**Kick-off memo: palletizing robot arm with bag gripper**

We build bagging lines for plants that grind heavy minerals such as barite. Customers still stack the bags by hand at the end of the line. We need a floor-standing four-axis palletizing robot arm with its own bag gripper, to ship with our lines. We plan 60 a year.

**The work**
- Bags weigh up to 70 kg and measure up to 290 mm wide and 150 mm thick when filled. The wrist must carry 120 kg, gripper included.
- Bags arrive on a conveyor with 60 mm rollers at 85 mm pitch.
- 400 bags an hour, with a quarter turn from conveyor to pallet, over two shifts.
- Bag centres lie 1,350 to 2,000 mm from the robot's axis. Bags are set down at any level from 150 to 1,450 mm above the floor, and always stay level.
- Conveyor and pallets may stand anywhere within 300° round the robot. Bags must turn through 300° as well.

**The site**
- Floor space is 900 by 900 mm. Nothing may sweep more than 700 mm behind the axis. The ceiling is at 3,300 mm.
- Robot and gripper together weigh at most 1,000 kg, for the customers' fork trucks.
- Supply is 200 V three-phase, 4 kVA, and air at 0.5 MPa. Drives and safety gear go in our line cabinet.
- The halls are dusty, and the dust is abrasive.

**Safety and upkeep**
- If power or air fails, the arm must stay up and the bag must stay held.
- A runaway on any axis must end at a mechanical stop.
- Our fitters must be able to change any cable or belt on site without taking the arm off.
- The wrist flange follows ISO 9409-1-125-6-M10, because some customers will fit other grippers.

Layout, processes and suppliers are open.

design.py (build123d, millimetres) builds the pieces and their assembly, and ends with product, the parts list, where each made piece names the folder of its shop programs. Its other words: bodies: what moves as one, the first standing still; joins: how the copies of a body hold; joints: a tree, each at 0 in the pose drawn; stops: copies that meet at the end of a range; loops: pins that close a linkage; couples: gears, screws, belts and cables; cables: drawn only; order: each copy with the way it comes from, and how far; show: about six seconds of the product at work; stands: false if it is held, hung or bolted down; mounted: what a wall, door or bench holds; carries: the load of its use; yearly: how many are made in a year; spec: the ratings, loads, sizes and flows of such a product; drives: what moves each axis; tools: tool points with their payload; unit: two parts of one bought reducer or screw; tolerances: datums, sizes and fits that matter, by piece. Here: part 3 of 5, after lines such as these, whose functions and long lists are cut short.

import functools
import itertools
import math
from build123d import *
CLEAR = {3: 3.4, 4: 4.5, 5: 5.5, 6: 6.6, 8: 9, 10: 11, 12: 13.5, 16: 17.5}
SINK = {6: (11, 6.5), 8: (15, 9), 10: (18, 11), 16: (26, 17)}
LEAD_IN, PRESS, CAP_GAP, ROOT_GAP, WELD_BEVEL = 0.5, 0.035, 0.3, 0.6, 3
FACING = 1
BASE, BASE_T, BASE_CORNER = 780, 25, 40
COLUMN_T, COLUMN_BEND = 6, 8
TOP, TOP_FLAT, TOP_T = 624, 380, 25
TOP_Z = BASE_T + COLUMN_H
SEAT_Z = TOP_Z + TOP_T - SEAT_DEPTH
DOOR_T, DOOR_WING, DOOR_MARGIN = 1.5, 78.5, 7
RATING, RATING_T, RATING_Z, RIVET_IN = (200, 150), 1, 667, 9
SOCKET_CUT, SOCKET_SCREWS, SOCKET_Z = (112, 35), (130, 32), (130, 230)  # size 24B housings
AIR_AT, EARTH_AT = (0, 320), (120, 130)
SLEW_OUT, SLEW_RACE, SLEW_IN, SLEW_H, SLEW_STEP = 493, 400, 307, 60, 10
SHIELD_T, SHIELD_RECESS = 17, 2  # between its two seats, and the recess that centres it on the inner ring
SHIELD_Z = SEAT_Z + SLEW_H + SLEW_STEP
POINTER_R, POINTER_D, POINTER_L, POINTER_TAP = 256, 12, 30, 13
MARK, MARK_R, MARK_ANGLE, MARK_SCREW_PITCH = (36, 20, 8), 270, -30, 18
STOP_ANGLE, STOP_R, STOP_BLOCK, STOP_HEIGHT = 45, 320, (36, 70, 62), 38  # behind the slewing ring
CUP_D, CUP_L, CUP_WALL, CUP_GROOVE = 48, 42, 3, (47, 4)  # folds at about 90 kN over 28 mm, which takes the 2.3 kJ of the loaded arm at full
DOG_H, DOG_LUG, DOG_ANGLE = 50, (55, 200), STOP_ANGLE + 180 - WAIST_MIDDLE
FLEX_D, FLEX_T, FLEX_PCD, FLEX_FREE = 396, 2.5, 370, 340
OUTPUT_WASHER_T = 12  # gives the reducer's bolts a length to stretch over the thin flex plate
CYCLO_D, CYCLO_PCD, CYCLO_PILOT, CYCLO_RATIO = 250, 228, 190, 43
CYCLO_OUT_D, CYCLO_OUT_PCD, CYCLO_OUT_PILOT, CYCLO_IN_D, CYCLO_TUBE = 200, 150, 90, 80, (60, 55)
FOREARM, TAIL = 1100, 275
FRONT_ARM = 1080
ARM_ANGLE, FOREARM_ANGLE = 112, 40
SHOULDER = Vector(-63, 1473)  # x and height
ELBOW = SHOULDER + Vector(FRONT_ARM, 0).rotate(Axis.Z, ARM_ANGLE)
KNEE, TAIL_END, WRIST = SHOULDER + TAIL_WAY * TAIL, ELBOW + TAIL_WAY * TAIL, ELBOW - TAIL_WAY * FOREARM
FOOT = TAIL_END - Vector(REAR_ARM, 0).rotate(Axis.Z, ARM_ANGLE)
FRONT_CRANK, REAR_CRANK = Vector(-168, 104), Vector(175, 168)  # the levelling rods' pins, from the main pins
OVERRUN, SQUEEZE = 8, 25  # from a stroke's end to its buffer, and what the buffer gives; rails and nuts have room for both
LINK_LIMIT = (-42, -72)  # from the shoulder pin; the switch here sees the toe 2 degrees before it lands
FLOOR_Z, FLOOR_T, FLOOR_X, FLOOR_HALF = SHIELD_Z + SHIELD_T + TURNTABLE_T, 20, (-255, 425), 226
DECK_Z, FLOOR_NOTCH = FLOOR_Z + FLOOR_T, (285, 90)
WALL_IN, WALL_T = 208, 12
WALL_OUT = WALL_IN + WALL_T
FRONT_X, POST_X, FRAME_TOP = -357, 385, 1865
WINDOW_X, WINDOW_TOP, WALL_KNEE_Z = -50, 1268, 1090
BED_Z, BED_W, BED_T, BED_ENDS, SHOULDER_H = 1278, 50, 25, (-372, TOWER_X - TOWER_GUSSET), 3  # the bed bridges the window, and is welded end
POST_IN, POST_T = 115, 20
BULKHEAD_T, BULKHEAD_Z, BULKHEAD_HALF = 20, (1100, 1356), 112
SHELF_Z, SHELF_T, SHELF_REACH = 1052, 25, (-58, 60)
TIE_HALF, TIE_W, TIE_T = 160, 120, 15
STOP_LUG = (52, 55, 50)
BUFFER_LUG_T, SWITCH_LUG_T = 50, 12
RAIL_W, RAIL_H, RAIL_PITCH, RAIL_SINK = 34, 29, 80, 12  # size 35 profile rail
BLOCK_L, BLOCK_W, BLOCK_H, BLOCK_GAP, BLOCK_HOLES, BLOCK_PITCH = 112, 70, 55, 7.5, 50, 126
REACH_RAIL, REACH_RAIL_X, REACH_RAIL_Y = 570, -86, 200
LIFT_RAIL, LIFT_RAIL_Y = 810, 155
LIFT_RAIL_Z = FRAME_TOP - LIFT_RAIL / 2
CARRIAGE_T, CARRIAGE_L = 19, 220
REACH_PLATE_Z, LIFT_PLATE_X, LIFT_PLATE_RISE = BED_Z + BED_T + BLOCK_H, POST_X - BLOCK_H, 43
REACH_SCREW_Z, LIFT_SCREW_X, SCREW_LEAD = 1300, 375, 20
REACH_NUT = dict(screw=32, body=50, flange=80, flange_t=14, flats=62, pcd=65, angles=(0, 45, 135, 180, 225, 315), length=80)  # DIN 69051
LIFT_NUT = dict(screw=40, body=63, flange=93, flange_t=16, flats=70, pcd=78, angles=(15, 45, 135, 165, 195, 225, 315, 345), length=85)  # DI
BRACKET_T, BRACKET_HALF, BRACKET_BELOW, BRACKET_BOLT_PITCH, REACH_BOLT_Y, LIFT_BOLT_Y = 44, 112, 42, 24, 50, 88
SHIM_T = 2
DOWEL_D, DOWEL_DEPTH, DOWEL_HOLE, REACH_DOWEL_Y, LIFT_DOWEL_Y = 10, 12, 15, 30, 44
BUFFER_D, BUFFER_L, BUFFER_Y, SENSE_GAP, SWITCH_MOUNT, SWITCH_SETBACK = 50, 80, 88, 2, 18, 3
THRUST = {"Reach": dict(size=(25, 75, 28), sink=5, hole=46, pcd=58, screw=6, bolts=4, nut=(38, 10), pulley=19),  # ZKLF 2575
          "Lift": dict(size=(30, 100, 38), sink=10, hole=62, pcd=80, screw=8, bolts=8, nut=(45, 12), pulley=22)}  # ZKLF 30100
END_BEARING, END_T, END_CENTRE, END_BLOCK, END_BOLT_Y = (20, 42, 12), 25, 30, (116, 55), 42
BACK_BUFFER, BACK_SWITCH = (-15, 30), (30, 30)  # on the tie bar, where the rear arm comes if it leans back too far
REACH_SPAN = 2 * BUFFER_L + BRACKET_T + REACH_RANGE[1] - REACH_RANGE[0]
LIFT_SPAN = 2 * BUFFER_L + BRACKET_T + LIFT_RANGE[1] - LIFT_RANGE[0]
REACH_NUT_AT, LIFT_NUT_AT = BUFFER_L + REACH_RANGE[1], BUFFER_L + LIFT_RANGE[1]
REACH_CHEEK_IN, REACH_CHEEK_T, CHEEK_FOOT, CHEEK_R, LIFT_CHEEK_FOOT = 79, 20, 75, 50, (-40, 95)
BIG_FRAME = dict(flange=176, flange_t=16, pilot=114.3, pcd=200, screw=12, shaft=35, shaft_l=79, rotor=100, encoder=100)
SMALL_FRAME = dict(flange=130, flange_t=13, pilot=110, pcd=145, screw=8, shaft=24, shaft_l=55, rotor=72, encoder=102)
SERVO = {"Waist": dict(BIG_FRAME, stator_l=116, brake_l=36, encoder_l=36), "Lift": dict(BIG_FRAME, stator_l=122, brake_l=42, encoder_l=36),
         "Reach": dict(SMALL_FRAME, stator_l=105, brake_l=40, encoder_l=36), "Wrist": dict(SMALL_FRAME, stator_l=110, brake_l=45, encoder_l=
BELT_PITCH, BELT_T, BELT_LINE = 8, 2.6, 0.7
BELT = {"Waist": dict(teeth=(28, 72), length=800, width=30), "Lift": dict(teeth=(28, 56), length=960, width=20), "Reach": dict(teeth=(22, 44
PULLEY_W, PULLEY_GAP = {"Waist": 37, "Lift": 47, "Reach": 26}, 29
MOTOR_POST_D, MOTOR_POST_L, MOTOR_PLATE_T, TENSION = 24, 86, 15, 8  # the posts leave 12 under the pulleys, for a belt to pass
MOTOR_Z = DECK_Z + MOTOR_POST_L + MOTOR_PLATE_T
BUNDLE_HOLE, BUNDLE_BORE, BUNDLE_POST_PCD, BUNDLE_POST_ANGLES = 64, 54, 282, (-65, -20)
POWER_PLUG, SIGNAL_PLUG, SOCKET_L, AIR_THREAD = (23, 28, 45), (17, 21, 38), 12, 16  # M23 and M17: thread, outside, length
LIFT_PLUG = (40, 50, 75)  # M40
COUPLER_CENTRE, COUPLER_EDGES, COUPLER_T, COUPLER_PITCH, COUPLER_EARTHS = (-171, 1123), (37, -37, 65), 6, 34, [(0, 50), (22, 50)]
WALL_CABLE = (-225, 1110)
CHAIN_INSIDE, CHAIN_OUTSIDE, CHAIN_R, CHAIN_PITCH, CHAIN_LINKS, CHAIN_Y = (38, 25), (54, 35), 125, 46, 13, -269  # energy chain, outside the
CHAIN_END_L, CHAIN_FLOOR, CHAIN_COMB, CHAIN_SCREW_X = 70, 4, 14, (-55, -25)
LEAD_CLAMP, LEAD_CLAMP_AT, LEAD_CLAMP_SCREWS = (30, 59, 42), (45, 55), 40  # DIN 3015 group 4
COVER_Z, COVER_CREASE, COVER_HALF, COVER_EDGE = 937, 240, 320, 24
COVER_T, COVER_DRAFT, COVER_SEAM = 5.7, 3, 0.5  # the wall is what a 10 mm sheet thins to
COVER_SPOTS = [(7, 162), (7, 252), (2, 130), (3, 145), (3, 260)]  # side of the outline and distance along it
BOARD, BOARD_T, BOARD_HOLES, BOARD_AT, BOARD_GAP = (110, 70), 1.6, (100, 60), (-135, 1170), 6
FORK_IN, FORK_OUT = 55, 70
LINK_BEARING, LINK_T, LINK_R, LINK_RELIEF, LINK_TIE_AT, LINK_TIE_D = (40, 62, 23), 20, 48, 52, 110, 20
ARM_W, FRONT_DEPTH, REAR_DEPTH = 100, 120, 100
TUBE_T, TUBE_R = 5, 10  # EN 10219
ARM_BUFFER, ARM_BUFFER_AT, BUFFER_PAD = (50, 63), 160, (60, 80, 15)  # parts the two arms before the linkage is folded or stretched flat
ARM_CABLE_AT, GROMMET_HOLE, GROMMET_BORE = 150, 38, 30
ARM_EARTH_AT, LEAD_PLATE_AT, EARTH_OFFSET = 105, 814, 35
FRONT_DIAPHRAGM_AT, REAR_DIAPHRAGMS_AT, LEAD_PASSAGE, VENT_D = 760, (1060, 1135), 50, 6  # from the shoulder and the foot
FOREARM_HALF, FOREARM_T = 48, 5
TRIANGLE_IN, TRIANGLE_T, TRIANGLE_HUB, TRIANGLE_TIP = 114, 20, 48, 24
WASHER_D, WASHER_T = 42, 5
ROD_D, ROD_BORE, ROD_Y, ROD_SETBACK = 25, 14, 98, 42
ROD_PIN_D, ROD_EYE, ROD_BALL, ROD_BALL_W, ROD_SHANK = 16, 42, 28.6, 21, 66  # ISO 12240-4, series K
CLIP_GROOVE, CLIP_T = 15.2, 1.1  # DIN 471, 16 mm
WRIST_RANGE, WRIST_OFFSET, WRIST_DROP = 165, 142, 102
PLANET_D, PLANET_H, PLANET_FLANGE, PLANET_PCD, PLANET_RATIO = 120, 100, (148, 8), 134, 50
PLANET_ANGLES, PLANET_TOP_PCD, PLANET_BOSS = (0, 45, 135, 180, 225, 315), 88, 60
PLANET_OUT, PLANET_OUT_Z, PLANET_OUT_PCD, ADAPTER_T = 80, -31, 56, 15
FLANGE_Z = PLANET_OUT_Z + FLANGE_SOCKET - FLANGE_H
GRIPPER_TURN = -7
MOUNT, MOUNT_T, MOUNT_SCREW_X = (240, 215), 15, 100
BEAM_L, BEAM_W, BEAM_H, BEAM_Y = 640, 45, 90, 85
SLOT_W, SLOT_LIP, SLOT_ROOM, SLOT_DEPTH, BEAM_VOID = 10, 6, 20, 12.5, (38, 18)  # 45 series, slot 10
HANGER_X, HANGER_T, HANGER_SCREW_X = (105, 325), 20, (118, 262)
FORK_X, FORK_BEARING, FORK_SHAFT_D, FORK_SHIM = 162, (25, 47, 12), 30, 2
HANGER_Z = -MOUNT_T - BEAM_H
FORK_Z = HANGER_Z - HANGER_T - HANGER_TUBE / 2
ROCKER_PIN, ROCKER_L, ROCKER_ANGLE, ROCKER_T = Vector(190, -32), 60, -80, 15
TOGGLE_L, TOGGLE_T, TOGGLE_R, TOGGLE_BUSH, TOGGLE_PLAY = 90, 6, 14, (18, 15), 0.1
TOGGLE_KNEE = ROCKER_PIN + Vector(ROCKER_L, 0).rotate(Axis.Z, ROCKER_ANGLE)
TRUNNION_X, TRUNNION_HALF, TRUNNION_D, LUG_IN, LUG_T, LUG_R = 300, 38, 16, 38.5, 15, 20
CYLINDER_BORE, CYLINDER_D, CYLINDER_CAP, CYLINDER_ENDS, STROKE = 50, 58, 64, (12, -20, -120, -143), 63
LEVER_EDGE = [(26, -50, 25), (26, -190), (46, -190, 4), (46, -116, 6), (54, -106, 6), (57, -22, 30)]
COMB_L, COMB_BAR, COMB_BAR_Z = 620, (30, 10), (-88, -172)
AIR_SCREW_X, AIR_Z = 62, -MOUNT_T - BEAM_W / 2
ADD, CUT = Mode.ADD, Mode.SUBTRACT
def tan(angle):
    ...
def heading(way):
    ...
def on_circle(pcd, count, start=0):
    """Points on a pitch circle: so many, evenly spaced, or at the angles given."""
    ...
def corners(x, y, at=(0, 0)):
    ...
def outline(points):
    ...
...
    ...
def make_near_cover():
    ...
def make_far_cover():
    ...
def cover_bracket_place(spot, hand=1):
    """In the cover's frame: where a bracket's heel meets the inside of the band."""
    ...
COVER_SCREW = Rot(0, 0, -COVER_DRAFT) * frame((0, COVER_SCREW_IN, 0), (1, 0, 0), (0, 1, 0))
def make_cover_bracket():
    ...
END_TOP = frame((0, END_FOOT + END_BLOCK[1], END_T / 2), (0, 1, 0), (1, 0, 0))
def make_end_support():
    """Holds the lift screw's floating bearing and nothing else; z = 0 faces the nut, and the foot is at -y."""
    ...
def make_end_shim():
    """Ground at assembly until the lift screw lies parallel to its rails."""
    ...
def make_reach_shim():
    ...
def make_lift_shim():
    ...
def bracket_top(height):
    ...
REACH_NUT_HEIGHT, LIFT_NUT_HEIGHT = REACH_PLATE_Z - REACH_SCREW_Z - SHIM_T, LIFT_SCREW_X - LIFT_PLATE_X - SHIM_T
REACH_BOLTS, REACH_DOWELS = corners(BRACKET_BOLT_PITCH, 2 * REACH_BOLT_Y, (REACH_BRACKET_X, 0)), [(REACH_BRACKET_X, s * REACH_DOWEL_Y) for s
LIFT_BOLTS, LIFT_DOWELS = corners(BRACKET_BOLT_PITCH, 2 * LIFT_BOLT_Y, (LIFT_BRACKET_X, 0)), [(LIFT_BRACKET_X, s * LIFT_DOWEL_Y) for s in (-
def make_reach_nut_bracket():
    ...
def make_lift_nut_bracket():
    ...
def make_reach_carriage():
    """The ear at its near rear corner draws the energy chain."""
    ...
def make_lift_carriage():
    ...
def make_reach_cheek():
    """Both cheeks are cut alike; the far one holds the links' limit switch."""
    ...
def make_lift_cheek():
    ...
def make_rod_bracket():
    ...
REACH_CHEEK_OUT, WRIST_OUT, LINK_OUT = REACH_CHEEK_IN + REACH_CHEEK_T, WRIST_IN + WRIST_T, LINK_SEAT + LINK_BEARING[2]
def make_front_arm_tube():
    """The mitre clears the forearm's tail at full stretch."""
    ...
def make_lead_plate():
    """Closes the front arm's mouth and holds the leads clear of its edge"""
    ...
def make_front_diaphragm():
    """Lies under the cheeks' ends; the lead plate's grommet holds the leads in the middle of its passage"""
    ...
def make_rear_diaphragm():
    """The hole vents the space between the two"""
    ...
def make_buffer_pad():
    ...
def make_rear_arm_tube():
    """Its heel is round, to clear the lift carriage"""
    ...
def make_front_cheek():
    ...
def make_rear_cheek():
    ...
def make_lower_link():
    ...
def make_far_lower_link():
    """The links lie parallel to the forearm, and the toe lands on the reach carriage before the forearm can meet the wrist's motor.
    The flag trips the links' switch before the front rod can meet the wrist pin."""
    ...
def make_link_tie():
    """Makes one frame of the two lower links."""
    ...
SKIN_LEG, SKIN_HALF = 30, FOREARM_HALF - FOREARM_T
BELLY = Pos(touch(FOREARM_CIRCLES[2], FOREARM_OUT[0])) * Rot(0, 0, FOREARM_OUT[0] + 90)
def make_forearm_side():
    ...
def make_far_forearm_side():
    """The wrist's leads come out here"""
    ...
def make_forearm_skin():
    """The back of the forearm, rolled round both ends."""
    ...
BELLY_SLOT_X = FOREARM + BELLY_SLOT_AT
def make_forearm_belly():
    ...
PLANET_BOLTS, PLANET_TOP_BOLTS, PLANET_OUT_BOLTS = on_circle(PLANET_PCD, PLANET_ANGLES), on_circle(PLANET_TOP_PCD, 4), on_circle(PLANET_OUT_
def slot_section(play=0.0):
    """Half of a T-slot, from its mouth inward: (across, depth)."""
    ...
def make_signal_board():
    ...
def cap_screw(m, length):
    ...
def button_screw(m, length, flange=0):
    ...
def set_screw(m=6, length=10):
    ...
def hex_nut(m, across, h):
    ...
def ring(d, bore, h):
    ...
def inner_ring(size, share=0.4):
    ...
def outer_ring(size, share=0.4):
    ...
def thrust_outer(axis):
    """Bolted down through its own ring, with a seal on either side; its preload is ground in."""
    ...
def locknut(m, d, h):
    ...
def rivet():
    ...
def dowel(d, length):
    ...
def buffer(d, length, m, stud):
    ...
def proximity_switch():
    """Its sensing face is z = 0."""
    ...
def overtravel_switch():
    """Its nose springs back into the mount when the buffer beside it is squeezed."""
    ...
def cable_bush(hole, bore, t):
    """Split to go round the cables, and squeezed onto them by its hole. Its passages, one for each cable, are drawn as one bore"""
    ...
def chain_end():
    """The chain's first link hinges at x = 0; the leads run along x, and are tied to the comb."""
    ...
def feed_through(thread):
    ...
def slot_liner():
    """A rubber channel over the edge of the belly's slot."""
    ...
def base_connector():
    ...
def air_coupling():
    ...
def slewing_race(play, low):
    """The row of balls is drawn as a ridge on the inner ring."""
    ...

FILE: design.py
def slewing_outer():
    with BuildPart() as part:
        revolve(lathe_section([(SLEW_OUT, 0, 1), (SLEW_OUT, SLEW_H, 1.5), *slewing_race(0.05, 0)]), Axis.Z)
        counterbores(16, SLEW_H, 0, SLEW_OUT_BOLTS)
        with Locations(frame((0, -SLEW_OUT / 2, 18), (0, -1, 0))):  # grease nipple
            disc(11, -1, 3)
            disc(6.5, 3, 8)
    return part.part


def slewing_inner():
    with BuildPart() as part:
        revolve(lathe_section([(SLEW_IN, 0, 1), (SLEW_IN, SLEW_H, 1), *slewing_race(-0.05, SLEW_STEP)]), Axis.Z)
        holes(16, SLEW_H - 34, SLEW_H, SLEW_IN_BOLTS)
    return part.part


CYCLO_Z = SEAT_Z + FLEX_T
CYCLO_H, PULLEY_TOP = FLOOR_Z + FACING - CYCLO_Z, SHELF_Z - PULLEY_GAP
CYCLO_TUBE_TOP = PULLEY_TOP + 6


def cyclo_casing():
    """Holds the ring pins; the two lobed discs run between it and the output."""
    with BuildPart() as part:
        revolve(lathe_section([(CYCLO_OUT_D + 0.1, 17), (CYCLO_D, 17, 3), (CYCLO_D, CYCLO_H, 1), (CYCLO_PILOT, CYCLO_H), (CYCLO_PILOT, CYCLO_H + 8, 1), (CYCLO_IN_D + 0.1, CYCLO_H + 8),
                               (CYCLO_IN_D + 0.1, CYCLO_H - 10), (CYCLO_OUT_D + 0.1, CYCLO_H - 10)]), Axis.Z)
        holes(10, CYCLO_H - 20, CYCLO_H, CYCLO_BOLTS)
    return part.part


def cyclo_output():
    tube, bore, top = *CYCLO_TUBE, CYCLO_TUBE_TOP - CYCLO_Z
    with BuildPart() as part:
        revolve(lathe_section([(bore, -6, 1), (CYCLO_OUT_PILOT, -6, 1), (CYCLO_OUT_PILOT, 0), (CYCLO_OUT_D, 0, 1), (CYCLO_OUT_D, CYCLO_H - 10.2), (CYCLO_IN_D + 30.1, CYCLO_H - 10.2),
                               (CYCLO_IN_D + 30.1, CYCLO_H - 30.1), (CYCLO_IN_D + 0.1, CYCLO_H - 30.1), (CYCLO_IN_D + 0.1, 22), (tube, 22), (tube, top), (bore, top, 1)]), Axis.Z)
        holes(12, 0, 22, CYCLO_OUT_BOLTS)
    return part.part


def cyclo_input():
    top = PULLEY_TOP - CYCLO_Z
    with BuildPart() as part:
        disc(CYCLO_IN_D, 22.1, top)
        disc(CYCLO_IN_D + 30, CYCLO_H - 30, CYCLO_H - 10.1)  # eccentric bearing
        disc(CYCLO_IN_D + 12, CYCLO_H + 9, top - PULLEY_W["Waist"])  # collar that the pulley stands on
        shaft_key(CYCLO_IN_D, top - PULLEY_W["Waist"], top)
        holes(CYCLO_TUBE[0] + 2, 0, top)
    return part.part


def planet_casing():
    flange, t = PLANET_FLANGE
    with BuildPart() as part:
        revolve(lathe_section([(90.1, -25), (110, -25, 1), (110, -t), (flange, -t, 1), (flange, 0), (PLANET_D, 0), (PLANET_D, PLANET_H, 1), (PLANET_BOSS, PLANET_H), (PLANET_BOSS, PLANET_H + 4, LEAD_IN),
                               (40.1, PLANET_H + 4), (40.1, 85), (62, 85), (62, 70), (40.1, 70), (40.1, 50), (90.1, 50)]), Axis.Z)
        holes(CLEAR[6], -t, 0, PLANET_BOLTS)
        holes(6, PLANET_H - 14, PLANET_H, PLANET_TOP_BOLTS)
    return part.part


def planet_output():
    with BuildPart() as part:
        revolve(lathe_section([(0, PLANET_OUT_Z), (PLANET_OUT, PLANET_OUT_Z, LEAD_IN), (PLANET_OUT, -25), (90, -25), (90, 49.9), (20.1, 49.9), (20.1, 10), (0, 10)]), Axis.Z)
        holes(8, PLANET_OUT_Z, PLANET_OUT_Z + 17, PLANET_OUT_BOLTS)
    return part.part


def planet_input():
    shaft = SMALL_FRAME["shaft"]
    with BuildPart() as part:
        revolve(lathe_section([(0, 10.1), (20, 10.1), (20, 50.1), (40, 50.1), (40, 70.05), (61.9, 70.05), (61.9, 84.95), (40, 84.95), (40, PLANET_H + 2), (shaft, PLANET_H + 2, LEAD_IN), (shaft, 58), (0, 58)]), Axis.Z)
        keyway(shaft, 58, PLANET_H + 2)
    return part.part


def servo_sockets(s):
    """The power and the encoder socket; z = 0 is the flange's face and the shaft points to +z."""
    return (frame((0, s["flange"] / 2 - 1, 22 - s["stator_l"]), (0, 1, 0), (1, 0, 0)),
            frame((0, s["encoder"] / 2 + 2, -s["stator_l"] - s["brake_l"] - s["encoder_l"] / 2), (0, 1, 0), (1, 0, 0)))


def servo_shell(s):
    across = s["flange"] - 2
    return octagon(across, across * tan(22.5))


def servo_stator(s, socket=POWER_PLUG):
    with BuildPart() as part:
        extrude(octagon(s["flange"], s["flange"] - 16), -s["flange_t"])
        extrude(servo_shell(s), -s["stator_l"])
        revolve(lathe_section([(0, 0), (s["pilot"], 0), (s["pilot"], 3, LEAD_IN), (0, 3)]), Axis.Z)
        holes(s["rotor"] + 1.5, 12 - s["stator_l"], -s["flange_t"] - 4)
        holes(s["shaft"] + 0.06, -s["stator_l"], 3)
        holes(CLEAR[s["screw"]], -s["flange_t"], 0, motor_screws(s))
        with Locations(servo_sockets(s)[0]):
            disc(socket[0], 0, SOCKET_L)
    return part.part


SHAFT_TAP = 20


def servo_rotor(s):
    brake = -s["stator_l"] - s["brake_l"]
    with BuildPart() as part:
        revolve(lathe_section([(0, brake), (s["shaft"], brake), (s["shaft"], s["shaft_l"], 1), (0, s["shaft_l"])]), Axis.Z)
        disc(s["rotor"], 12.2 - s["stator_l"], -s["flange_t"] - 4.2)
        disc(s["rotor"] + 10, -s["stator_l"] - 12, -s["stator_l"] - 4)  # brake disc
        disc(10, brake - 16, brake)
        disc(50, brake - 16, brake - 14)  # code disc
        shaft_key(s["shaft"], s["shaft_l"] - 40, s["shaft_l"] - 3)
        if s["shaft"] == BIG_FRAME["shaft"]:
            holes(8, s["shaft_l"] - SHAFT_TAP, s["shaft_l"])
    return part.part


def servo_brake(s):
    top = -s["stator_l"]
    with BuildPart() as part:
        extrude(Pos(0, 0, top) * servo_shell(s), -s["brake_l"])
        holes(s["rotor"] + 14, top - 12.3, top)
        holes(s["shaft"] + 2, top - s["brake_l"], top)
    return part.part


def servo_encoder(s):
    top = -s["stator_l"] - s["brake_l"]
    with BuildPart() as part:
        revolve(lathe_section([(0, top - s["encoder_l"]), (s["encoder"], top - s["encoder_l"], 4), (s["encoder"], top), (56, top), (56, top - 18), (0, top - 18)]), Axis.Z)
        with Locations(servo_sockets(s)[1]):
            disc(SIGNAL_PLUG[1] + 2, -8, 0)
            disc(SIGNAL_PLUG[0], 0, SOCKET_L)
    return part.part


def plug(thread, d, length):
    with BuildPart() as part:
        revolve(lathe_section([(thread, 2), (d, 2, 1), (d, 20, 1), (d - 4, 20), (d - 4, length - 8), (d - 9, length), (0, length), (0, SOCKET_L), (thread, SOCKET_L)]), Axis.Z)
    return part.part


def pulley_screw(axis, bore):
    return frame((0, -bore / 2, PULLEY_W[axis] / 2), (0, -1, 0), (1, 0, 0))


SHAFT_IN_PULLEY = BIG_FRAME["shaft_l"] - MOTOR_Z + PULLEY_TOP


def pulley(axis, large, bore):
    """On upright shafts the large pulley has a flange below, and the motor's is recessed for the washer that it rests on."""
    teeth, w, upright = BELT[axis]["teeth"][large], PULLEY_W[axis], axis != "Reach"
    d = pitch_d(teeth) - 2 * BELT_LINE
    with BuildPart() as part:
        disc(d, 0, w)
        holes(5, 0, w, on_circle(d - 1.8, teeth, -90))
        if upright or not large:
            disc(d + 7, 0, 1.5)
        if not large:
            disc(d + 7, w - 1.5, w)
        if upright and not large and w > SHAFT_IN_PULLEY:
            holes(WASHER_D + 1, SHAFT_IN_PULLEY, w)
        holes(bore, 0, w)
        keyway(bore, 0, w)
        with Locations(pulley_screw(axis, bore)):
            holes(6, -1, 11)
            holes(CLEAR[6], 11, d)
    return part.part


def belt(axis):
    """Drawn to the root of its teeth; the large pulley is at the origin."""
    small, large = (pitch_d(teeth) / 2 - BELT_LINE for teeth in BELT[axis]["teeth"])
    with BuildPart() as part:
        for t, mode in ((BELT_T, ADD), (0, CUT)):
            extrude(wrap([(0, 0, large + t), (belt_centres(axis), 0, small + t)]), BELT[axis]["width"] / 2, both=True, mode=mode)
    return part.part


def rail_section(play):
    w = RAIL_W / 2 + play
    half = [(w, 0), (w, 8), (w - 4, 12), (w - 4, 17), (w, 21), (w, RAIL_H - 3 + play), (w - 3, RAIL_H + play)]
    return Plane.YZ * outline(half + [(-y, z) for y, z in half[::-1]])


def rail(length):
    with BuildPart() as part:
        extrude(rail_section(0), length / 2, both=True)
        holes(CLEAR[8], 0, RAIL_H, rail_holes(length))
        holes(14, RAIL_H - RAIL_SINK, RAIL_H, rail_holes(length))
    return part.part


def rail_block():
    with BuildPart() as part:
        block((-40, 40), (-BLOCK_W / 2, BLOCK_W / 2), (BLOCK_GAP, BLOCK_H))
        block((-BLOCK_L / 2, BLOCK_L / 2), (1 - BLOCK_W / 2, BLOCK_W / 2 - 1), (BLOCK_GAP, BLOCK_H - 7))  # end caps with wipers
        extrude(rail_section(0.05), BLOCK_L, both=True, mode=CUT)
        holes(8, BLOCK_H - 12, BLOCK_H, corners(BLOCK_HOLES, BLOCK_HOLES))
    return part.part


END_SEAT = 6


def screw_section(axis, nut):
    """The driven end of a ball screw; z = 0 is the face of the plate that holds it, and the pulley stands a little proud of the tip."""
    (journal, _, width), pulley_d = THRUST[axis]["size"], THRUST[axis]["pulley"]
    tip, step = 0.5 - PULLEY_GAP - PULLEY_W[axis], width - THRUST[axis]["sink"]
    return [(0, tip), (pulley_d, tip, 1), (pulley_d, -PULLEY_GAP), (journal, -PULLEY_GAP, LEAD_IN), (journal, step), (nut["screw"], step, 1)]

def reach_screw():
    """Short enough to run with its far end free. The ball track is left out"""
    section, end = screw_section("Reach", REACH_NUT), REACH_SPAN - BUFFER_L + SQUEEZE + REACH_NUT["flange_t"] + 2
    with BuildPart() as part:
        revolve(lathe_section(section + [(REACH_NUT["screw"], end, 2), (0, end)]), Axis.Z)
        shaft_key(THRUST["Reach"]["pulley"], section[0][1] + 3, -PULLEY_GAP - 2)
    return part.part


LIFT_TIP = screw_section("Lift", LIFT_NUT)[0][1]


def lift_screw():
    """The ball track is left out"""
    collar, end, top = END_BEARING[0] + 5, END_BEARING[0] + 0.01, LIFT_SPAN + END_SEAT  # k5
    with BuildPart() as part:
        revolve(lathe_section(screw_section("Lift", LIFT_NUT) + [(LIFT_NUT["screw"], LIFT_SPAN - 2, 2), (collar, LIFT_SPAN - 2), (collar, top), (end, top), (end, top + 14, 1), (0, top + 14)]), Axis.Z)
        shaft_key(THRUST["Lift"]["pulley"], LIFT_TIP + 3, -PULLEY_GAP - 2)
        holes(8, LIFT_TIP, LIFT_TIP + SHAFT_TAP)
    return part.part


def ball_nut(nut):
    """z = 0 is the face of its flange that bears."""
    t = nut["flange_t"]
    with BuildPart() as part:
        disc(nut["flange"], 0, t)
        block((-100, 100), (-nut["flats"] / 2, nut["flats"] / 2), (0, t), Mode.INTERSECT)
        disc(nut["body"], t - nut["length"], 0)
        holes(nut["screw"] + 0.1, -nut["length"], t)
        holes(CLEAR[8], 0, t, on_circle(nut["pcd"], nut["angles"]))
    return part.part


def rod_eye():
    """Its shank points to +x."""
    with BuildPart() as part:
        revolve(lathe_section([(0, -7.5), (ROD_EYE, -7.5, 1.5), (ROD_EYE, 7.5, 1.5), (0, 7.5)]), Axis.Z)
        block((16, 26), (-9, 9), (-7.5, 7.5))
        with Locations(Rot(0, 90, 0)):
            disc(16, 26, ROD_SHANK)
        Sphere(ROD_BALL / 2 + 0.03, mode=CUT)
    return part.part


def rod_ball():
    with BuildPart() as part:
        Sphere(ROD_BALL / 2)
        Box(ROD_EYE, ROD_EYE, ROD_BALL_W, mode=Mode.INTERSECT)
        holes(ROD_PIN_D, -ROD_BALL_W, ROD_BALL_W)
    return part.part


def slot_nut():
    half = slot_section(0.2)
    with BuildPart() as part:
        extrude(Plane.YZ * outline([(a, -d) for a, d in half] + [(-a, -d) for a, d in half[::-1]]), 10, both=True)
        holes(8, -SLOT_DEPTH, 0)
    return part.part


def beam_cap():
    with BuildPart() as part:
        extrude(outline([(x, y, 2) for x, y in (corners(BEAM_W, BEAM_H)[k] for k in (0, 2, 3, 1))]), 4)
        block(*[(-size / 2 - PRESS, size / 2 + PRESS) for size in BEAM_VOID], (-10, 0))
    return part.part


PORT_X = CYLINDER_CAP / 2 + 18
PORT_Z = (sum(CYLINDER_ENDS[:2]) / 2 - 4, sum(CYLINDER_ENDS[2:]) / 2)
ROD_REACH, CLEVIS = TRUNNION_X - TOGGLE_KNEE.X, 32
TOGGLE_OUT = CLEVIS / 2 + TOGGLE_PLAY + TOGGLE_T


def cylinder_cap(front):
    """The cylinder's axis is z, with x up; each cap has a flow-control elbow."""
    z1, z0 = CYLINDER_ENDS[:2] if front else CYLINDER_ENDS[2:]
    with BuildPart() as part:
        extrude(Pos(0, 0, z0) * outline([(x, y, 14) for x, y in (corners(CYLINDER_CAP, CYLINDER_CAP)[k] for k in (0, 2, 3, 1))]), z1 - z0)
        with Locations(frame((0, 0, PORT_Z[not front]), (1, 0, 0), (0, 0, 1))):
            disc(13, CYLINDER_CAP / 2, PORT_X + 8)
            block((-8, 11), (-7, 7), (PORT_X - 7, PORT_X + 7))
        if front:
            with Locations(Rot(90, 0, 0)):
                disc(24, -TRUNNION_HALF, TRUNNION_HALF)
                disc(TRUNNION_D - 0.06, -LUG_IN - LUG_T, LUG_IN + LUG_T)
            holes(20.06, z0, z1)
    return part.part


REED_AT = (0, CYLINDER_D / 2 + 3, CYLINDER_ENDS[2] + 28)


def cylinder_barrel():
    with BuildPart() as part:
        disc(CYLINDER_D, CYLINDER_ENDS[2], CYLINDER_ENDS[1])
        block((-4, 4), (CYLINDER_D / 2 - 1, REED_AT[1] + 3), (REED_AT[2] - 24, REED_AT[2]))  # reed switch
        holes(CYLINDER_BORE, CYLINDER_ENDS[2], CYLINDER_ENDS[1])
    return part.part


def cylinder_rod():
    """With its piston and an ISO 8140 clevis."""
    half = CLEVIS / 2
    with BuildPart() as part:
        disc(CYLINDER_BORE - 0.06, CYLINDER_ENDS[2], CYLINDER_ENDS[1] - STROKE)
        disc(20, CYLINDER_ENDS[2], ROD_REACH - 58)
        block((-half, half), (-half, half), (ROD_REACH - 58, ROD_REACH + 18))
        block((-half, half), (-ROCKER_T / 2 - 0.5, ROCKER_T / 2 + 0.5), (ROD_REACH - 40, ROD_REACH + 18), CUT)
        with Locations(Pos(0, 0, ROD_REACH) * Rot(90, 0, 0)):
            holes(ROD_PIN_D + 0.04, -half, half)
    return part.part


def clevis_pin(half):
    grip = 2 * half + 0.1
    with BuildPart() as part:
        revolve(lathe_section([(0, 3), (21, 3, 1), (21, 0), (ROD_PIN_D, 0), (ROD_PIN_D, -grip), (CLIP_GROOVE, -grip), (CLIP_GROOVE, -grip - CLIP_T), (ROD_PIN_D, -grip - CLIP_T),
                               (ROD_PIN_D, -grip - 3.6, LEAD_IN), (0, -grip - 3.6)]), Axis.Z)
    return part.part


AIR_SCREWS, AIR_UNITS, AIR_LINE = [(s * AIR_SCREW_X, 0) for s in (-1, 1)], (-24, 23), (-10, 25)
UPRIGHT = Rot(-90, 0, 0)


def air_bracket():
    block((-AIR_SCREW_X - 11, AIR_SCREW_X + 11), (-11, 11), (0, 5))
    holes(CLEAR[8], 0, 5, AIR_SCREWS)


def air_unit():
    """Filter-regulator and lubricator; z points away from the beam and y up."""
    y, z = AIR_LINE
    with BuildPart() as part:
        air_bracket()
        block((-45, 45), (y - 19, y + 19), (5, 2 * z - 5))
        with Locations(Pos(AIR_UNITS[0], y + 19, z) * UPRIGHT):
            disc(30, 0, 14)
            disc(27, 14, 44)
        with Locations(Pos(AIR_UNITS[1], y + 19, z) * UPRIGHT):
            disc(14, 0, 14)
    return part.part


def air_bowl():
    with BuildPart() as part:
        revolve(lathe_section([(26, 0), (32, 0), (32, -42), (22, -54), (8, -56), (8, -62), (0, -62), (0, -52), (18, -50), (26, -41)]), Axis.Z)
    return part.part


def air_gauge():
    with BuildPart() as part:
        revolve(lathe_section([(0, 0), (12, 0), (12, 4), (38, 4, 2), (38, 22, 1), (34, 22), (34, 20), (0, 20)]), Axis.Z)
    return part.part


def valve():
    with BuildPart() as part:
        air_bracket()
        block((-30, 30), (-18, 18), (5, 32))
        block((-52, 52), (-11, 11), (7, 30))
    return part.part


# ---------------------------------------------------------------- places

X, Y, Z = Vector(1, 0, 0), Vector(0, 1, 0), Vector(0, 0, 1)
COLUMN_AT = Pos(0, 0, BASE_T)
BACK_FACE = COLUMN_AT * Rot(0, 0, 180) * COLUMN_FACE
RATING_AT = COLUMN_AT * COLUMN_FACE * Pos(0, RATING_Z, DOOR_T)
SEAT, CYCLO_AT = Pos(0, 0, SEAT_Z), Pos(0, 0, CYCLO_Z)
STOP_AT, DOG_AT = (Rot(0, 0, angle - 90) * Pos(0, STOP_R, z) for angle, z in ((STOP_ANGLE, TOP_Z + TOP_T), (DOG_ANGLE, DOG_Z)))
SWITCH_PLACES = spread(Location(), WAIST_SWITCHES, DOG_Z - SENSE_GAP)
MARK_AT = Rot(0, 0, MARK_ANGLE) * Pos(MARK_R, 0, TOP_Z + TOP_T)
COVER_AT = side(Vector(0, COVER_Z))
COVER_BRACKETS = [COVER_AT * cover_bracket_place(spot, hand) for hand in (1, -1) for spot in COVER_SPOTS]
BOARD_PLACE = side(Vector(BOARD_AT), y=-WALL_OUT - BOARD_GAP)
COUPLER_AT = frame((WINDOW_X, *COUPLER_CENTRE), X, Y)
COUPLER_ENDS = {name: [COUPLER_AT * Pos(*centre, COUPLER_T), COUPLER_AT * Pos(*centre) * FLIP] for name, centre in COUPLERS.items()}

REACH_AXIS, LIFT_AXIS = frame((FRONT_X + BULKHEAD_T, 0, REACH_SCREW_Z), X, Y), frame((LIFT_SCREW_X, 0, SHELF_Z), Z, Y)
REACH_END, LIFT_END = REACH_AXIS * Pos(0, 0, REACH_SPAN), LIFT_AXIS * Pos(0, 0, LIFT_SPAN)
TIE_AT = frame((POST_X + POST_T, 0, FRAME_TOP - TIE_W / 2), -X, -Y)
THRUST_AT = {axis: place * Pos(0, 0, -THRUST[axis]["sink"]) for axis, place in (("Reach", REACH_AXIS), ("Lift", LIFT_AXIS))}
REACH_BRACKET, LIFT_BRACKET = REACH_AXIS * Pos(0, 0, REACH_NUT_AT), LIFT_AXIS * Pos(0, 0, LIFT_NUT_AT)
REACH_RAILS = [Pos(REACH_RAIL_X, s * REACH_RAIL_Y, BED_Z + BED_T) for s in (-1, 1)]
LIFT_RAILS = [frame((POST_X, s * LIFT_RAIL_Y, LIFT_RAIL_Z), -X, Z) for s in (-1, 1)]
REACH_CARRIAGE, LIFT_CARRIAGE = Pos(SHOULDER.X, 0, REACH_PLATE_Z), frame((LIFT_PLATE_X, 0, FOOT.Y + LIFT_PLATE_RISE), -X, Z)
SLIDE_ENDS = [REACH_AXIS, REACH_END * FLIP, LIFT_AXIS]
BUFFER_SEATS = [end * Pos(BUFFER_Y, 0) for end in SLIDE_ENDS] + spread(LIFT_END * FLIP, on_circle(2 * BUFFER_Y, 2)) + [TIE_AT * Pos(*BACK_BUFFER)]
SWITCH_SEATS = [end * Pos(-BUFFER_Y, 0) for end in SLIDE_ENDS] + [TIE_AT * Pos(*BACK_SWITCH)]
LIFT_LIMIT_AT = frame((LIFT_LIMIT[0], -LIFT_RAIL_Y - BLOCK_W / 2 - SENSE_GAP, LIFT_LIMIT[1]), Y, X)
LINK_LIMIT_AT = side(SHOULDER + Vector(LINK_LIMIT), y=FORK_IN + LINK_T + SENSE_GAP)
TRAY_AT = frame((0, -WALL_OUT, TRAY_Z), -X, -Y)
CHAIN_ENDS = [TRAY_AT * TRAY_END, REACH_CARRIAGE * Pos(CARRIAGE_L / 2, CHAIN_Y, CARRIAGE_T)]

WRIST_AT = Pos(WRIST.X - WRIST_OFFSET, 0, WRIST.Y - WRIST_DROP)
LEAD_CLAMP_PLACE = WRIST_AT * frame((LEAD_CLAMP_AT[0], WRIST_OUT, LEAD_CLAMP_AT[1]), Y, X)
MOTOR_AT = {"Waist": frame((*WAIST_MOTOR, MOTOR_Z), -Z, Y), "Lift": frame((*LIFT_MOTOR, MOTOR_Z), -Z, -Y), "Reach": REACH_AXIS * Pos(*REACH_MOTOR) * FLIP,
            "Wrist": WRIST_AT * frame((0, 0, PLANET_H + ADAPTER_T), -Z, -X)}
LARGE_PULLEY = {"Waist": Pos(0, 0, PULLEY_TOP - PULLEY_W["Waist"]), "Lift": LIFT_AXIS * Pos(0, 0, -PULLEY_GAP - PULLEY_W["Lift"]), "Reach": REACH_AXIS * Pos(0, 0, -PULLEY_GAP - PULLEY_W["Reach"])}
SMALL_PULLEY = {axis: MOTOR_AT[axis] * Pos(0, 0, PULLEY_GAP if axis == "Reach" else MOTOR_Z - PULLEY_TOP) for axis in BELT}
LARGE_BORE = {"Waist": CYCLO_IN_D, **{axis: thrust["pulley"] for axis, thrust in THRUST.items()}}
PULLEY_WASHERS = [LARGE_PULLEY["Lift"] * FLIP] + [SMALL_PULLEY[axis] * Pos(0, 0, SHAFT_IN_PULLEY) for axis in ("Waist", "Lift")]


def belt_place(axis, shift=0):
    way = (LARGE_PULLEY[axis].inverse() * SMALL_PULLEY[axis]).position
    return LARGE_PULLEY[axis] * Pos(0, 0, PULLEY_W[axis] / 2 + shift) * Rot(0, 0, heading(way))


FRONT_ARM_AT, REAR_ARM_AT, FOREARM_AT, LINK_AT = side(SHOULDER, ARM_ANGLE), side(FOOT, ARM_ANGLE), side(ELBOW, FOREARM_ANGLE), side(SHOULDER, FOREARM_ANGLE)
PIVOTS = dict(shoulder=side(SHOULDER), foot=side(FOOT), knee=side(KNEE, FOREARM_ANGLE), elbow=side(ELBOW, ARM_ANGLE), tail=side(TAIL_END, ARM_ANGLE), wrist=side(WRIST))
PIVOT_OUT = dict(dict.fromkeys(PIVOTS, FORK_OUT), shoulder=REACH_CHEEK_OUT, wrist=WRIST_OUT)
TRIANGLE_AT = side(ELBOW, y=-TRIANGLE_IN)
RODS = [(side(WRIST + FRONT_CRANK, FOREARM_ANGLE, -ROD_Y), FOREARM), (side(SHOULDER + REAR_CRANK, ARM_ANGLE, -ROD_Y), FRONT_ARM)]
ROD_ENDS = [end for rod, length in RODS for end in (rod, rod * Pos(length, 0) * Rot(0, 0, 180))]
ROD_WASHERS = [ROD_ENDS[0] * Pos(0, 0, ROD_BALL_W / 2)] + [end * Pos(0, 0, TRIANGLE_IN + TRIANGLE_T - ROD_Y) for end in ROD_ENDS[1:]]
ALONG_X = Rot(0, 90, 0)
BELLY_AT, LEAD_PLATE_PLACE = FOREARM_AT * BELLY * UPRIGHT, FRONT_ARM_AT * frame((LEAD_PLATE_AT, 0, 0), X, Y)
BUFFER_PAD_AT = FRONT_ARM_AT * frame((ARM_BUFFER_AT, -FRONT_DEPTH / 2, 0), -Y, X)
EARTHS = [("pedestal", BACK_FACE * Pos(*EARTH_AT, -COLUMN_T) * FLIP), ("turret", COUPLER_AT * Pos(*COUPLER_EARTHS[0], COUPLER_T)), ("turret", COUPLER_AT * Pos(*COUPLER_EARTHS[1]) * FLIP),
          ("front arm", FRONT_ARM_AT * Pos(ARM_EARTH_AT, 0, ARM_W / 2)), ("front arm", LEAD_PLATE_PLACE * Pos(0, -EARTH_OFFSET, TUBE_T)), ("forearm", BELLY_AT * Pos(BELLY_SLOT_X, EARTH_OFFSET) * FLIP)]


def both(place, z):
    """A place so far to the near side, and its twin on the far side."""
    return [place * Pos(0, 0, z), place * FLIP * Pos(0, 0, z)]


def pair(place, z, t):
    """The same for a plate that faces the same way on both sides."""
    return [place * Pos(0, 0, z), place * Pos(0, 0, -z - t)]


GRIPPER = WRIST_AT * Pos(0, 0, FLANGE_Z) * Rot(0, 0, GRIPPER_TURN)
HALVES = [GRIPPER, GRIPPER * Rot(0, 0, 180)]
FORKS = [half * side(Vector(FORK_X, FORK_Z)) for half in HALVES]
TRUNNIONS = [half * side(Vector(TRUNNION_X, TOGGLE_KNEE.Y)) for half in HALVES]
CYLINDERS = [place * frame((0, 0, 0), -X, Y) for place in TRUNNIONS]
ROCKERS = [half * side(ROCKER_PIN, ROCKER_ANGLE) for half in HALVES]
TOGGLES = [half * side(TOGGLE_KNEE, heading(CRANK_PIN - TOGGLE_KNEE)) for half in HALVES]
TOGGLE_PINS = [p for toggle in TOGGLES for p in (toggle, toggle * Pos(TOGGLE_L, 0))]
HANGERS = [half * Pos(0, s * BEAM_Y, HANGER_Z) for half in HALVES for s in (-1, 1)]
COMB_BARS = [fork * frame((LEVER_EDGE[0][0], z, 0), -X, Z) for fork in FORKS for z in COMB_BAR_Z]
BEAMS = [GRIPPER * Pos(0, s * BEAM_Y, -MOUNT_T - BEAM_H / 2) for s in (-1, 1)]
AIR_UNIT_AT, VALVE_AT = (half * side(Vector(0, AIR_Z), y=-BEAM_Y - BEAM_W / 2) for half in HALVES)
HANGER_SCREWS = [hanger * Pos(x, 0, 0) * FLIP for hanger in HANGERS for x in HANGER_SCREW_X]
SIDE_SCREWS = spread(AIR_UNIT_AT, AIR_SCREWS) + spread(VALVE_AT, AIR_SCREWS)


def at(places, piece):
    return [place * piece for place in places]


if __name__ == "__main__":
    assembly = Compound(children=[
        Location() * make_base_plate(),  # Base plate-1
        COLUMN_AT * make_column_front(),  # Column front-1
        COLUMN_AT * Rot(0, 0, 180) * make_column_back(),  # Column back-1
        Pos(0, 0, TOP_Z) * make_top_plate(),  # Top plate-1
        COLUMN_AT * make_service_door(),  # Service door-1
        *at([COLUMN_AT * p * Pos(0, 0, DOOR_T) for p in DOOR_SCREWS], button_screw(5, 8)),  # Door screw
        *at([COLUMN_AT * turn for turn in PANEL_TURNS], make_side_panel()),  # Side panel
        *at([COLUMN_AT * p * Pos(0, 0, DOOR_T) for p in PANEL_SCREWS], button_screw(5, 8)),  # Panel screw
        RATING_AT * make_rating_plate(),  # Rating plate-1
        *at(spread(RATING_AT, RIVETS, RATING_T), rivet()),  # Rivet
        *at(spread(BACK_FACE, [(0, z) for z in SOCKET_Z]), base_connector()),  # Base connector
        *at(spread(BACK_FACE, SOCKET_POINTS, 5), cap_screw(4, 12)),  # Connector screw
        *at([BACK_FACE * Pos(*AIR_AT), COUPLER_ENDS["air"][0]], air_coupling()),  # Air coupling
        *at([p for _, p in EARTHS], ring(12, 6.4, 2)),  # Earth lug
        *at([p * Pos(0, 0, 2) for _, p in EARTHS], cap_screw(6, 8)),  # Earth screw
        STOP_AT * make_stop_block(),  # Stop block-1
        *at([STOP_AT * face for face in STOP_FACES], make_crush_cup()),  # Crush cup
        *at([STOP_AT * face * Pos(0, 0, CUP_WALL) for face in STOP_FACES], cap_screw(8, 16)),  # Cup screw with thread lock
        MARK_AT * make_zero_mark(),  # Zero mark-1
        *at(spread(MARK_AT, MARK_HOLES, MARK[2]), button_screw(5, 16)),  # Mark screw
        SEAT * slewing_outer(),  # Slewing outer ring-1
        SEAT * Pos(0, 0, SLEW_STEP) * slewing_inner(),  # Slewing inner ring-1
        *at(spread(SEAT, SLEW_OUT_BOLTS, SLEW_H - SINK[16][1]), cap_screw(16, 65)),  # Outer ring bolt
        SEAT * make_flex_plate(),  # Flex plate-1
        *at(spread(CYCLO_AT, FLEX_SCREWS), button_screw(8, 20)),  # Flex screw with thread lock
        CYCLO_AT * cyclo_casing(),  # Waist reducer casing-1
        CYCLO_AT * cyclo_output(),  # Waist reducer output-1
        CYCLO_AT * cyclo_input(),  # Waist reducer input-1
        *at(spread(SEAT, CYCLO_OUT_BOLTS, 0, FLIP), ring(24, 13, OUTPUT_WASHER_T)),  # Reducer output washer
        *at(spread(SEAT, CYCLO_OUT_BOLTS, -OUTPUT_WASHER_T, FLIP), cap_screw(12, 35)),  # Reducer output bolt

        Pos(0, 0, SHIELD_Z) * make_bearing_shield(),  # Bearing shield-1
        DOG_AT * make_stop_dog(),  # Stop dog-1
        Pos(-POINTER_R, 0, SHIELD_Z - SHIELD_RECESS) * make_zero_pointer(),  # Zero pointer-1
        Pos(-POINTER_R, 0, SHIELD_Z + SHIELD_T + FACING - SINK[6][1]) * cap_screw(6, 25),  # Pointer screw-1
        Pos(0, 0, SHIELD_Z + SHIELD_T) * make_turntable_ring(),  # Turntable ring-1
        Pos(0, 0, FLOOR_Z) * make_floor_plate(),  # Floor plate-1
        *at(spread(Pos(0, 0, FLOOR_Z), SLEW_IN_BOLTS), cap_screw(16, 70)),  # Inner ring bolt
        *at(spread(Pos(0, 0, DECK_Z), CYCLO_BOLTS, -SINK[10][1]), cap_screw(10, 25)),  # Reducer casing bolt
        *at(pair(side(Vector(0, DECK_Z)), WALL_IN, WALL_T), make_side_wall()),  # Side wall
        *at(REACH_RAILS, make_rail_bed()),  # Rail bed
        *at([LIFT_RAILS[0] * Pos(0, 0, -POST_T) * FLIP, LIFT_RAILS[1]], make_rail_post()),  # Rail post
        REACH_AXIS * make_bulkhead(),  # Bulkhead-1
        LIFT_AXIS * make_shelf(),  # Shelf-1
        TIE_AT * make_tie_bar(),  # Tie bar-1
        *at([LIFT_END * Pos(BUFFER_Y, 0), LIFT_END * Pos(-BUFFER_Y, 0, STOP_LUG[2]) * Rot(0, 180, 0)], make_stop_lug()),  # Stop lug
        REACH_END * Pos(BUFFER_Y, 0) * make_buffer_lug(),  # Buffer lug-1
        REACH_END * Pos(-BUFFER_Y, 0, SWITCH_LUG_T) * Rot(0, 180, 0) * make_switch_lug(),  # Switch lug-1
        COUPLER_AT * make_coupling_plate(),  # Coupling plate-1
        COUPLER_AT * Pos(*COUPLERS["power"]) * feed_through(POWER_PLUG[0]),  # Power feed-through-1
        *at(spread(COUPLER_AT, [COUPLERS["encoder"], COUPLERS["gripper"]]), feed_through(SIGNAL_PLUG[0])),  # Signal feed-through
        Pos(0, 0, MOTOR_Z - MOTOR_PLATE_T) * make_bundle_plate(),  # Bundle plate-1
        Pos(0, 0, MOTOR_Z) * cable_bush(BUNDLE_HOLE, BUNDLE_BORE, MOTOR_PLATE_T),  # Bundle bush-1
        side(Vector(WALL_CABLE), y=-WALL_OUT) * cable_bush(GROMMET_HOLE, GROMMET_BORE, WALL_T),  # Wall bush-1
        TRAY_AT * make_chain_tray(),  # Chain tray-1
        *at([TRAY_AT * p for p in TRAY_SCREWS], cap_screw(6, 16)),  # Tray screw with thread lock
        *at(CHAIN_ENDS, chain_end()),  # Energy chain end
        *at([p for end in CHAIN_ENDS for p in spread(end, CHAIN_SCREWS, CHAIN_FLOOR)], button_screw(5, 10)),  # Chain screw with thread lock
        *at(COVER_BRACKETS, make_cover_bracket()),  # Cover bracket
        COVER_AT * make_near_cover(),  # Near cover-1
        COVER_AT * make_far_cover(),  # Far cover-1
        *at([b * COVER_SCREW * Pos(0, 0, COVER_T) for b in COVER_BRACKETS], button_screw(6, 12, 13.6)),  # Cover screw
        BOARD_PLACE * make_signal_board(),  # Signal board-1
        *at(spread(BOARD_PLACE, corners(*BOARD_HOLES), -BOARD_GAP), ring(6, 3.2, BOARD_GAP)),  # Board spacer
        *at(spread(BOARD_PLACE, corners(*BOARD_HOLES), BOARD_T), cap_screw(3, 16)),  # Board screw

        MOTOR_AT["Waist"] * servo_stator(SERVO["Waist"]),  # Waist motor stator-1
        MOTOR_AT["Waist"] * servo_rotor(SERVO["Waist"]),  # Waist motor rotor-1
        MOTOR_AT["Waist"] * servo_brake(SERVO["Waist"]),  # Waist brake-1
        MOTOR_AT["Waist"] * servo_encoder(SERVO["Waist"]),  # Waist encoder-1
        MOTOR_AT["Lift"] * servo_stator(SERVO["Lift"], LIFT_PLUG),  # Lift motor stator-1
        MOTOR_AT["Lift"] * servo_rotor(SERVO["Lift"]),  # Lift motor rotor-1
        MOTOR_AT["Lift"] * servo_brake(SERVO["Lift"]),  # Lift brake-1
        MOTOR_AT["Lift"] * servo_encoder(SERVO["Lift"]),  # Lift encoder-1
        MOTOR_AT["Reach"] * servo_stator(SERVO["Reach"]),  # Reach motor stator-1
        MOTOR_AT["Reach"] * servo_rotor(SERVO["Reach"]),  # Reach motor rotor-1
        MOTOR_AT["Reach"] * servo_brake(SERVO["Reach"]),  # Reach brake-1
        MOTOR_AT["Reach"] * servo_encoder(SERVO["Reach"]),  # Reach encoder-1
        MOTOR_AT["Wrist"] * servo_stator(SERVO["Wrist"]),  # Wrist motor stator-1
        MOTOR_AT["Wrist"] * servo_rotor(SERVO["Wrist"]),  # Wrist motor rotor-1
        MOTOR_AT["Wrist"] * servo_brake(SERVO["Wrist"]),  # Wrist brake-1
        MOTOR_AT["Wrist"] * servo_encoder(SERVO["Wrist"]),  # Wrist encoder-1
        *at([MOTOR_AT[axis] * servo_sockets(s)[0] for axis, s in SERVO.items() if axis != "Lift"] + COUPLER_ENDS["power"], plug(*POWER_PLUG)),  # Power plug
        MOTOR_AT["Lift"] * servo_sockets(SERVO["Lift"])[0] * plug(*LIFT_PLUG),  # Lift power plug-1
        *at([MOTOR_AT[axis] * servo_sockets(s)[1] for axis, s in SERVO.items()] + COUPLER_ENDS["encoder"] + COUPLER_ENDS["gripper"], plug(*SIGNAL_PLUG)),  # Signal plug

        Pos(*WAIST_MOTOR, MOTOR_Z - MOTOR_PLATE_T) * make_waist_motor_plate(),  # Waist motor plate-1
        Pos(*LIFT_MOTOR, MOTOR_Z - MOTOR_PLATE_T) * make_lift_motor_plate(),  # Lift motor plate-1
        *at([p for axis in ("Waist", "Lift") for p in spread(MOTOR_AT[axis], motor_screws(BIG_FRAME), -BIG_FRAME["flange_t"], FLIP)], cap_screw(12, 30)),  # Motor bolt
        *at(spread(Pos(0, 0, DECK_Z), POST_POINTS), make_motor_post()),  # Motor post
        *at(spread(Pos(0, 0, MOTOR_Z), POST_POINTS), ring(24, 13, 2.5)),  # Post washer
        *at(spread(Pos(0, 0, MOTOR_Z), POST_POINTS, 2.5), cap_screw(12, 120)),  # Post bolt
        *at(spread(MOTOR_AT["Reach"], motor_screws(SMALL_FRAME), -SMALL_FRAME["flange_t"], FLIP), cap_screw(8, 45)),  # Reach motor bolt
        *at(spread(MOTOR_AT["Reach"], motor_screws(SMALL_FRAME), BULKHEAD_T), ring(16, 8.4, 1.6)),  # Reach motor washer
        *at(spread(MOTOR_AT["Reach"], motor_screws(SMALL_FRAME), BULKHEAD_T + 1.6), hex_nut(8, 13, 6.8)),  # Reach motor nut
        SMALL_PULLEY["Waist"] * pulley("Waist", 0, BIG_FRAME["shaft"]),  # Waist motor pulley-1
        SMALL_PULLEY["Lift"] * pulley("Lift", 0, BIG_FRAME["shaft"]),  # Lift motor pulley-1
        SMALL_PULLEY["Reach"] * pulley("Reach", 0, SMALL_FRAME["shaft"]),  # Reach motor pulley-1
        LARGE_PULLEY["Waist"] * pulley("Waist", 1, CYCLO_IN_D),  # Waist pulley-1
        LARGE_PULLEY["Lift"] * pulley("Lift", 1, LARGE_BORE["Lift"]),  # Lift pulley-1
        LARGE_PULLEY["Reach"] * pulley("Reach", 1, LARGE_BORE["Reach"]),  # Reach pulley-1
        *at([SMALL_PULLEY[axis] * pulley_screw(axis, SERVO[axis]["shaft"]) * Pos(0, 0, 10) for axis in BELT], set_screw()),  # Set screw with thread lock
        *at([LARGE_PULLEY[axis] * pulley_screw(axis, LARGE_BORE[axis]) * Pos(0, 0, 10) for axis in BELT], set_screw()),  # Set screw with thread lock
        belt_place("Waist") * belt("Waist"),  # Waist belt-1
        *at([belt_place("Lift", s * (BELT["Lift"]["width"] + 1) / 2) for s in (-1, 1)], belt("Lift")),  # Lift belt
        belt_place("Reach") * belt("Reach"),  # Reach belt-1

        *at(REACH_RAILS, rail(REACH_RAIL)),  # Reach rail
        *at(LIFT_RAILS, rail(LIFT_RAIL)),  # Lift rail
        *at([p for rails, length in ((REACH_RAILS, REACH_RAIL), (LIFT_RAILS, LIFT_RAIL)) for r in rails for p in spread(r, rail_holes(length), RAIL_H - RAIL_SINK)], cap_screw(8, 35)),  # Rail screw
        *at(spread(REACH_CARRIAGE, corners(BLOCK_PITCH, 2 * REACH_RAIL_Y), -BLOCK_H), rail_block()),  # Reach block
        *at(spread(LIFT_CARRIAGE, corners(BLOCK_PITCH, 2 * LIFT_RAIL_Y), -BLOCK_H), rail_block()),  # Lift block
        REACH_AXIS * reach_screw(),  # Reach ball screw-1
        LIFT_AXIS * lift_screw(),  # Lift ball screw-1
        REACH_BRACKET * Pos(0, 0, BRACKET_T) * ball_nut(REACH_NUT),  # Reach ball nut-1
        LIFT_BRACKET * Pos(0, 0, BRACKET_T) * ball_nut(LIFT_NUT),  # Lift ball nut-1
        REACH_BRACKET * make_reach_nut_bracket(),  # Reach nut bracket-1
        LIFT_BRACKET * make_lift_nut_bracket(),  # Lift nut bracket-1
        REACH_BRACKET * bracket_top(REACH_NUT_HEIGHT) * make_reach_shim(),  # Reach shim-1
        LIFT_BRACKET * bracket_top(LIFT_NUT_HEIGHT) * make_lift_shim(),  # Lift shim-1
        *at([p for b, nut in ((REACH_BRACKET, REACH_NUT), (LIFT_BRACKET, LIFT_NUT)) for p in spread(b, on_circle(nut["pcd"], nut["angles"]), BRACKET_T + nut["flange_t"])], cap_screw(8, 30)),  # Nut bolt
        THRUST_AT["Reach"] * inner_ring(THRUST["Reach"]["size"], 0.3),  # Reach thrust bearing inner-1
        THRUST_AT["Reach"] * thrust_outer("Reach"),  # Reach thrust bearing outer-1
        THRUST_AT["Reach"] * FLIP * locknut(THRUST["Reach"]["size"][0], *THRUST["Reach"]["nut"]),  # Reach locknut-1
        *at(spread(THRUST_AT["Reach"], THRUST_BOLTS["Reach"], THRUST["Reach"]["size"][2]), cap_screw(6, 40)),  # Reach bearing bolt
        THRUST_AT["Lift"] * inner_ring(THRUST["Lift"]["size"], 0.3),  # Lift thrust bearing inner-1
        THRUST_AT["Lift"] * thrust_outer("Lift"),  # Lift thrust bearing outer-1
        THRUST_AT["Lift"] * FLIP * locknut(THRUST["Lift"]["size"][0], *THRUST["Lift"]["nut"]),  # Lift locknut-1
        *at(spread(THRUST_AT["Lift"], THRUST_BOLTS["Lift"], THRUST["Lift"]["size"][2]), cap_screw(8, 50)),  # Lift bearing bolt
        TIE_AT * Pos(0, END_RISE) * make_end_shim(),  # End shim-1
        LIFT_END * make_end_support(),  # End support-1
        LIFT_END * Pos(0, 0, END_SEAT) * inner_ring(END_BEARING, 0.32),  # End bearing inner-1
        LIFT_END * Pos(0, 0, END_SEAT) * outer_ring(END_BEARING, 0.32),  # End bearing outer-1
        *at(spread(LIFT_END * END_TOP, END_BOLTS, -SINK[10][1]), cap_screw(10, 60)),  # End support bolt
        *at(BUFFER_SEATS, buffer(BUFFER_D, BUFFER_L, 10, 18)),  # Slide buffer
        *at([p * Pos(0, 0, BUFFER_L - SWITCH_SETBACK) for p in SWITCH_SEATS], overtravel_switch()),  # Overtravel switch
        *at(SWITCH_SEATS, hex_nut(SWITCH_MOUNT, 24, 4)),  # Switch nut
        LIFT_LIMIT_AT * proximity_switch(),  # Lift limit switch-1
        LINK_LIMIT_AT * proximity_switch(),  # Link limit switch-1
        *at([side(Vector(LIFT_LIMIT), y=-WALL_OUT), side(SHOULDER + Vector(LINK_LIMIT), y=REACH_CHEEK_OUT) * FLIP], hex_nut(12, 18, 6)),  # Limit switch nut
        SWITCH_PLACES[0] * proximity_switch(),  # Home switch-1
        *at(SWITCH_PLACES[1:], proximity_switch()),  # Waist limit switch
        *at(spread(Pos(0, 0, TOP_Z), WAIST_SWITCHES, 0, FLIP), hex_nut(12, 18, 6)),  # Waist switch nut
        REACH_CARRIAGE * make_reach_carriage(),  # Reach carriage-1
        LIFT_CARRIAGE * make_lift_carriage(),  # Lift carriage-1
        *at(pair(PIVOTS["shoulder"], REACH_CHEEK_IN, REACH_CHEEK_T), make_reach_cheek()),  # Reach cheek
        *at(pair(PIVOTS["foot"], FORK_IN, FORK_OUT - FORK_IN), make_lift_cheek()),  # Lift cheek
        side(SHOULDER, y=-TRIANGLE_IN) * make_rod_bracket(),  # Rod bracket-1
        *at([p for c, y in ((REACH_CARRIAGE, REACH_RAIL_Y), (LIFT_CARRIAGE, LIFT_RAIL_Y)) for p in spread(c, block_screws(y), CARRIAGE_T - SINK[8][1])], cap_screw(8, 20)),  # Block screw
        *at([p for c, bolts in ((REACH_CARRIAGE, REACH_BOLTS), (LIFT_CARRIAGE, LIFT_BOLTS)) for p in spread(c, bolts, CARRIAGE_T - SINK[10][1])], cap_screw(10, 25)),  # Bracket bolt
        *at(spread(REACH_CARRIAGE, REACH_DOWELS, -SHIM_T - DOWEL_DEPTH) + spread(LIFT_CARRIAGE, LIFT_DOWELS, -SHIM_T - DOWEL_DEPTH), dowel(DOWEL_D, 30)),  # Bracket dowel

        FRONT_ARM_AT * make_front_arm_tube(),  # Front arm tube-1
        *at(both(PIVOTS["elbow"], ARM_W / 2), make_front_cheek()),  # Front cheek
        FRONT_ARM_AT * frame((FRONT_DIAPHRAGM_AT, 0, 0), X, Y) * make_front_diaphragm(),  # Front diaphragm-1
        LEAD_PLATE_PLACE * make_lead_plate(),  # Lead plate-1
        BUFFER_PAD_AT * make_buffer_pad(),  # Buffer pad-1
        BUFFER_PAD_AT * Pos(0, 0, BUFFER_PAD[2]) * buffer(*ARM_BUFFER, 10, 14),  # Arm buffer-1
        REAR_ARM_AT * make_rear_arm_tube(),  # Rear arm tube-1
        *at(both(PIVOTS["tail"], ARM_W / 2), make_rear_cheek()),  # Rear cheek
        *at([REAR_ARM_AT * frame((x, 0, 0), X, Y) for x in REAR_DIAPHRAGMS_AT], make_rear_diaphragm()),  # Rear diaphragm
        LINK_AT * Pos(0, 0, FORK_IN) * make_lower_link(),  # Lower link-1
        LINK_AT * FLIP * Pos(0, 0, FORK_IN) * make_far_lower_link(),  # Far lower link-1
        LINK_AT * Pos(LINK_TIE_AT, 0) * make_link_tie(),  # Link tie-1
        *at(both(LINK_AT * Pos(LINK_TIE_AT, 0), FORK_IN + LINK_T - SINK[8][1]), cap_screw(8, 25)),  # Tie screw with thread lock
        FOREARM_AT * Pos(0, 0, SKIN_HALF) * make_forearm_side(),  # Forearm side-1
        FOREARM_AT * Pos(0, 0, -FOREARM_HALF) * make_far_forearm_side(),  # Far forearm side-1
        FOREARM_AT * make_forearm_skin(),  # Forearm skin-1
        BELLY_AT * make_forearm_belly(),  # Forearm belly-1
        BELLY_AT * Pos(BELLY_SLOT_X, 0) * slot_liner(),  # Slot liner-1
